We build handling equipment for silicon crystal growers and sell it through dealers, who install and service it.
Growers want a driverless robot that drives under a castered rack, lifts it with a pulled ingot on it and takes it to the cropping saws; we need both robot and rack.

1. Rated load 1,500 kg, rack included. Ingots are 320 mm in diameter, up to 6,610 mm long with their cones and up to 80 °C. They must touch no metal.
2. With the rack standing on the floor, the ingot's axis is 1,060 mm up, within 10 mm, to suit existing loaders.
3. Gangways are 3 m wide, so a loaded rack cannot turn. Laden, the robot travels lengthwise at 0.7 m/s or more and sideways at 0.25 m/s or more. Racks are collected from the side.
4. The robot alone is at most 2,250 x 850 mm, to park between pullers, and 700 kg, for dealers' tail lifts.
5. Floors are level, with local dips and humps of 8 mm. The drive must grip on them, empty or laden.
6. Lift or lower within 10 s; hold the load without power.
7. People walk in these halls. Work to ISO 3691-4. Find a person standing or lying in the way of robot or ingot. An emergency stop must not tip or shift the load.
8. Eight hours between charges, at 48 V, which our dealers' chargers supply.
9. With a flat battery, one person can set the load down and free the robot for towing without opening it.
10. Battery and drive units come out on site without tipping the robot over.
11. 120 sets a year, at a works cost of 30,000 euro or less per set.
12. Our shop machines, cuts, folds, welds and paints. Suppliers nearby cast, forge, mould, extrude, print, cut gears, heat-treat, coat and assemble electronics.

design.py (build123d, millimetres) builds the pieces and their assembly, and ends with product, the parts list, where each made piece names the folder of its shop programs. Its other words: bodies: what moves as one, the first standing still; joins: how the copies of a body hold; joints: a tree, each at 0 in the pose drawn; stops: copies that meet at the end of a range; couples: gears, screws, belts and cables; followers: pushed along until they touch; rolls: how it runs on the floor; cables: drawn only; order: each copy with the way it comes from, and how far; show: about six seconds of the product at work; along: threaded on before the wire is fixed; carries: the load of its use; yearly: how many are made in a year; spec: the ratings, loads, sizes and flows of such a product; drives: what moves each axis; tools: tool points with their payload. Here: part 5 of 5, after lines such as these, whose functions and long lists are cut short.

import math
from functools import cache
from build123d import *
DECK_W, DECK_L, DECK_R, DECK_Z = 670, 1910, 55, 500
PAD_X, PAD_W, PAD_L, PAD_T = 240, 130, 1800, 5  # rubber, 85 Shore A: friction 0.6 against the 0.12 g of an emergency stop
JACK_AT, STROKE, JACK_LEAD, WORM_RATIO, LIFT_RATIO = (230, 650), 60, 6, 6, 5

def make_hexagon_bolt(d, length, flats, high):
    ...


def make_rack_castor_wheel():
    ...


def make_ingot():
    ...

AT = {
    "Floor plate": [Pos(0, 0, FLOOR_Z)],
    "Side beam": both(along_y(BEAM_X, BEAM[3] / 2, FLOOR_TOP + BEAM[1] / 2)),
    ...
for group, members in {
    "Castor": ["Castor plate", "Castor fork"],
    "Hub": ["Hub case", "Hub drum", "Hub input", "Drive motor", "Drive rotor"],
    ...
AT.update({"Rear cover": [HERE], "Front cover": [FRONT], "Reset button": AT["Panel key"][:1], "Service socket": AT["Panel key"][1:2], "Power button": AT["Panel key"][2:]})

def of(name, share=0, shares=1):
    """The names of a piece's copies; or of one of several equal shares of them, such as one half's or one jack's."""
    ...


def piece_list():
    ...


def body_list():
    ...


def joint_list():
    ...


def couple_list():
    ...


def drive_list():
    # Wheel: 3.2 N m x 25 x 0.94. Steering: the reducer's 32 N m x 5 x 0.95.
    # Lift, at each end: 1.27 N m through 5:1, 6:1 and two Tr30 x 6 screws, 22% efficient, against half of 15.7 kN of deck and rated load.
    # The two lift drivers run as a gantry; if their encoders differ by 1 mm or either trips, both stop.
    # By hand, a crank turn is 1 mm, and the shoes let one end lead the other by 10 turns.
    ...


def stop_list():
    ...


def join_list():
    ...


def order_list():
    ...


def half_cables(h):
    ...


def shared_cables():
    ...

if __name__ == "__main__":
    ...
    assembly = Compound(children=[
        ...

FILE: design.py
        *[at * make_rack_castor_wheel() for at in AT["Rack castor wheel"]],  # Rack castor wheel
        *[at * make_hexagon_bolt(8, 16, 13, 5.3) for at in AT["Rack castor screw"]],  # Rack castor screw
        *[at * make_ingot() for at in AT["Ingot"]],  # Ingot
    ])

product = {
    "name": "Silicon ingot transport robot, 1500 kg, with its rack",
    "yearly": 120,
    "pieces": piece_list(),
    "bodies": body_list(),
    "joins": join_list(),
    "joints": joint_list(),
    "stops": stop_list(),
    "couples": couple_list(),
    "drives": drive_list(),
    "followers": [{"joint": "rack lift", "between": ["Rack rail-2", "Deck pad-1"], "toward": -1}],
    "rolls": {"along": [0, 1, 0], "wheels": [["rear drive", "Tyre-1"], ["front drive", "Tyre-2"], *[[f"castor roll {n}", f"Castor wheel-{n}"] for n in range(1, 9)]]},
    "tools": [{"on": "Deck plate-1", "at": [0, 0, DECK_Z + PAD_T], "payload_kg": 1500}],
    "carries": [{"on": of("Deck pad"), "newtons": 14715}],
    # 48 V, 80 Ah battery, plus -> 100 A fuse -> two contactors in series -> a terminal block in each half; minus runs straight to both blocks
    #   (single cores of 16 mm2: 74 A at most for long, 160 A for seconds). The power button switches the battery on.
    #   Each block feeds three drivers (pairs of 4 mm2): wheel 26 A, 70 A peak; steering and lift 11 A, 30 A peak.
    #   Each driver has a motor cable, which also carries the 24 V brake, and an encoder cable; the drivers share CAN and safe torque off.
    #   Each wheel motor's cables (screened 4 x 4 mm2 with a brake pair; encoder) are tied to the fork's shelf and end at the slip ring's rotor.
    #   A second pair runs from the stator's glands to the driver, so steering twists no cable.
    # 24 V, 15 A from the converter, fused ahead of the contactors -> both terminal blocks -> safety controllers, drivers' logic, brake relays, computer, switch, boards.
    #   The screen has its own lead from the rear block. The switch passes 24 V to the depth camera, code reader and rack camera in their Ethernet leads (passive PoE).
    #   Brakes, 0.7 A each: terminal block -> the two contacts in series of that half's brake relay -> brake supply of its wheel and lift drivers -> motor.
    #   Safety controllers: stop buttons, reset button, key switch, safety edges, eight scanners (the second low one at each end through the first), deck switches, rail sensors, the relays' feedback, and the
    #   wheel and steering encoders from their drivers in; scanner fields, the two contactor coils, the brake relays and safe torque off out.
    #   They pick the fields by speed, heading and load: the short ones only while both deck switches see the deck down, else those round rack and ingot.
    #   With the deck up the robot moves only while both rail sensors find the rack, at 0.8 m/s along and 0.3 m/s sideways at most; they hold 0.3 m/s at the rack.
    #   Laden it stops in 0.5 m, with 0.2 s to react: the low end scanners' fields reach 3.2 m, 0.7 m past the ingot's tips.
    #   Every stop is category 1: the motors brake into battery and resistors, then torque goes off and the brake relays drop, whatever the drivers do.
    #   Interface boards: upper limit, home and rack switches, and a copy of the deck switch from the safety controller in; LED strips and sounder out.
    #   Computer and switch: screen, service socket, the upper scanners' data, depth camera, code reader, rack camera, antennas, battery data.
    # Rescue: on both channels of the key switch the safety controllers drop the contactors, close the brake relays and set the drivers' release inputs,
    #   so that the robot can be towed, and its deck cranked down through the end covers, which stay on. A stop button still applies the brakes.
    #   With a dead battery the 24 V comes in at the rescue socket, through a diode.
    # The charge contacts go to the battery's charge port, 58 V, 50 A, and are dead until the robot has docked.
    "cables": half_cables(0) + half_cables(1) + shared_cables(),
    "order": order_list(),
    "show": [
        {"move": {"lift": STROKE}, "seconds": 1.5},
        {"move": {"roll": -900}, "seconds": 2},
        {"move": {"rear steering": 90, "front steering": 90}, "seconds": 1.2},
        {"move": {"lift": 0}, "seconds": 1.3},
    ],
    "spec": {"grams": 720000, "volts": 48, "run_hours": 8},
}
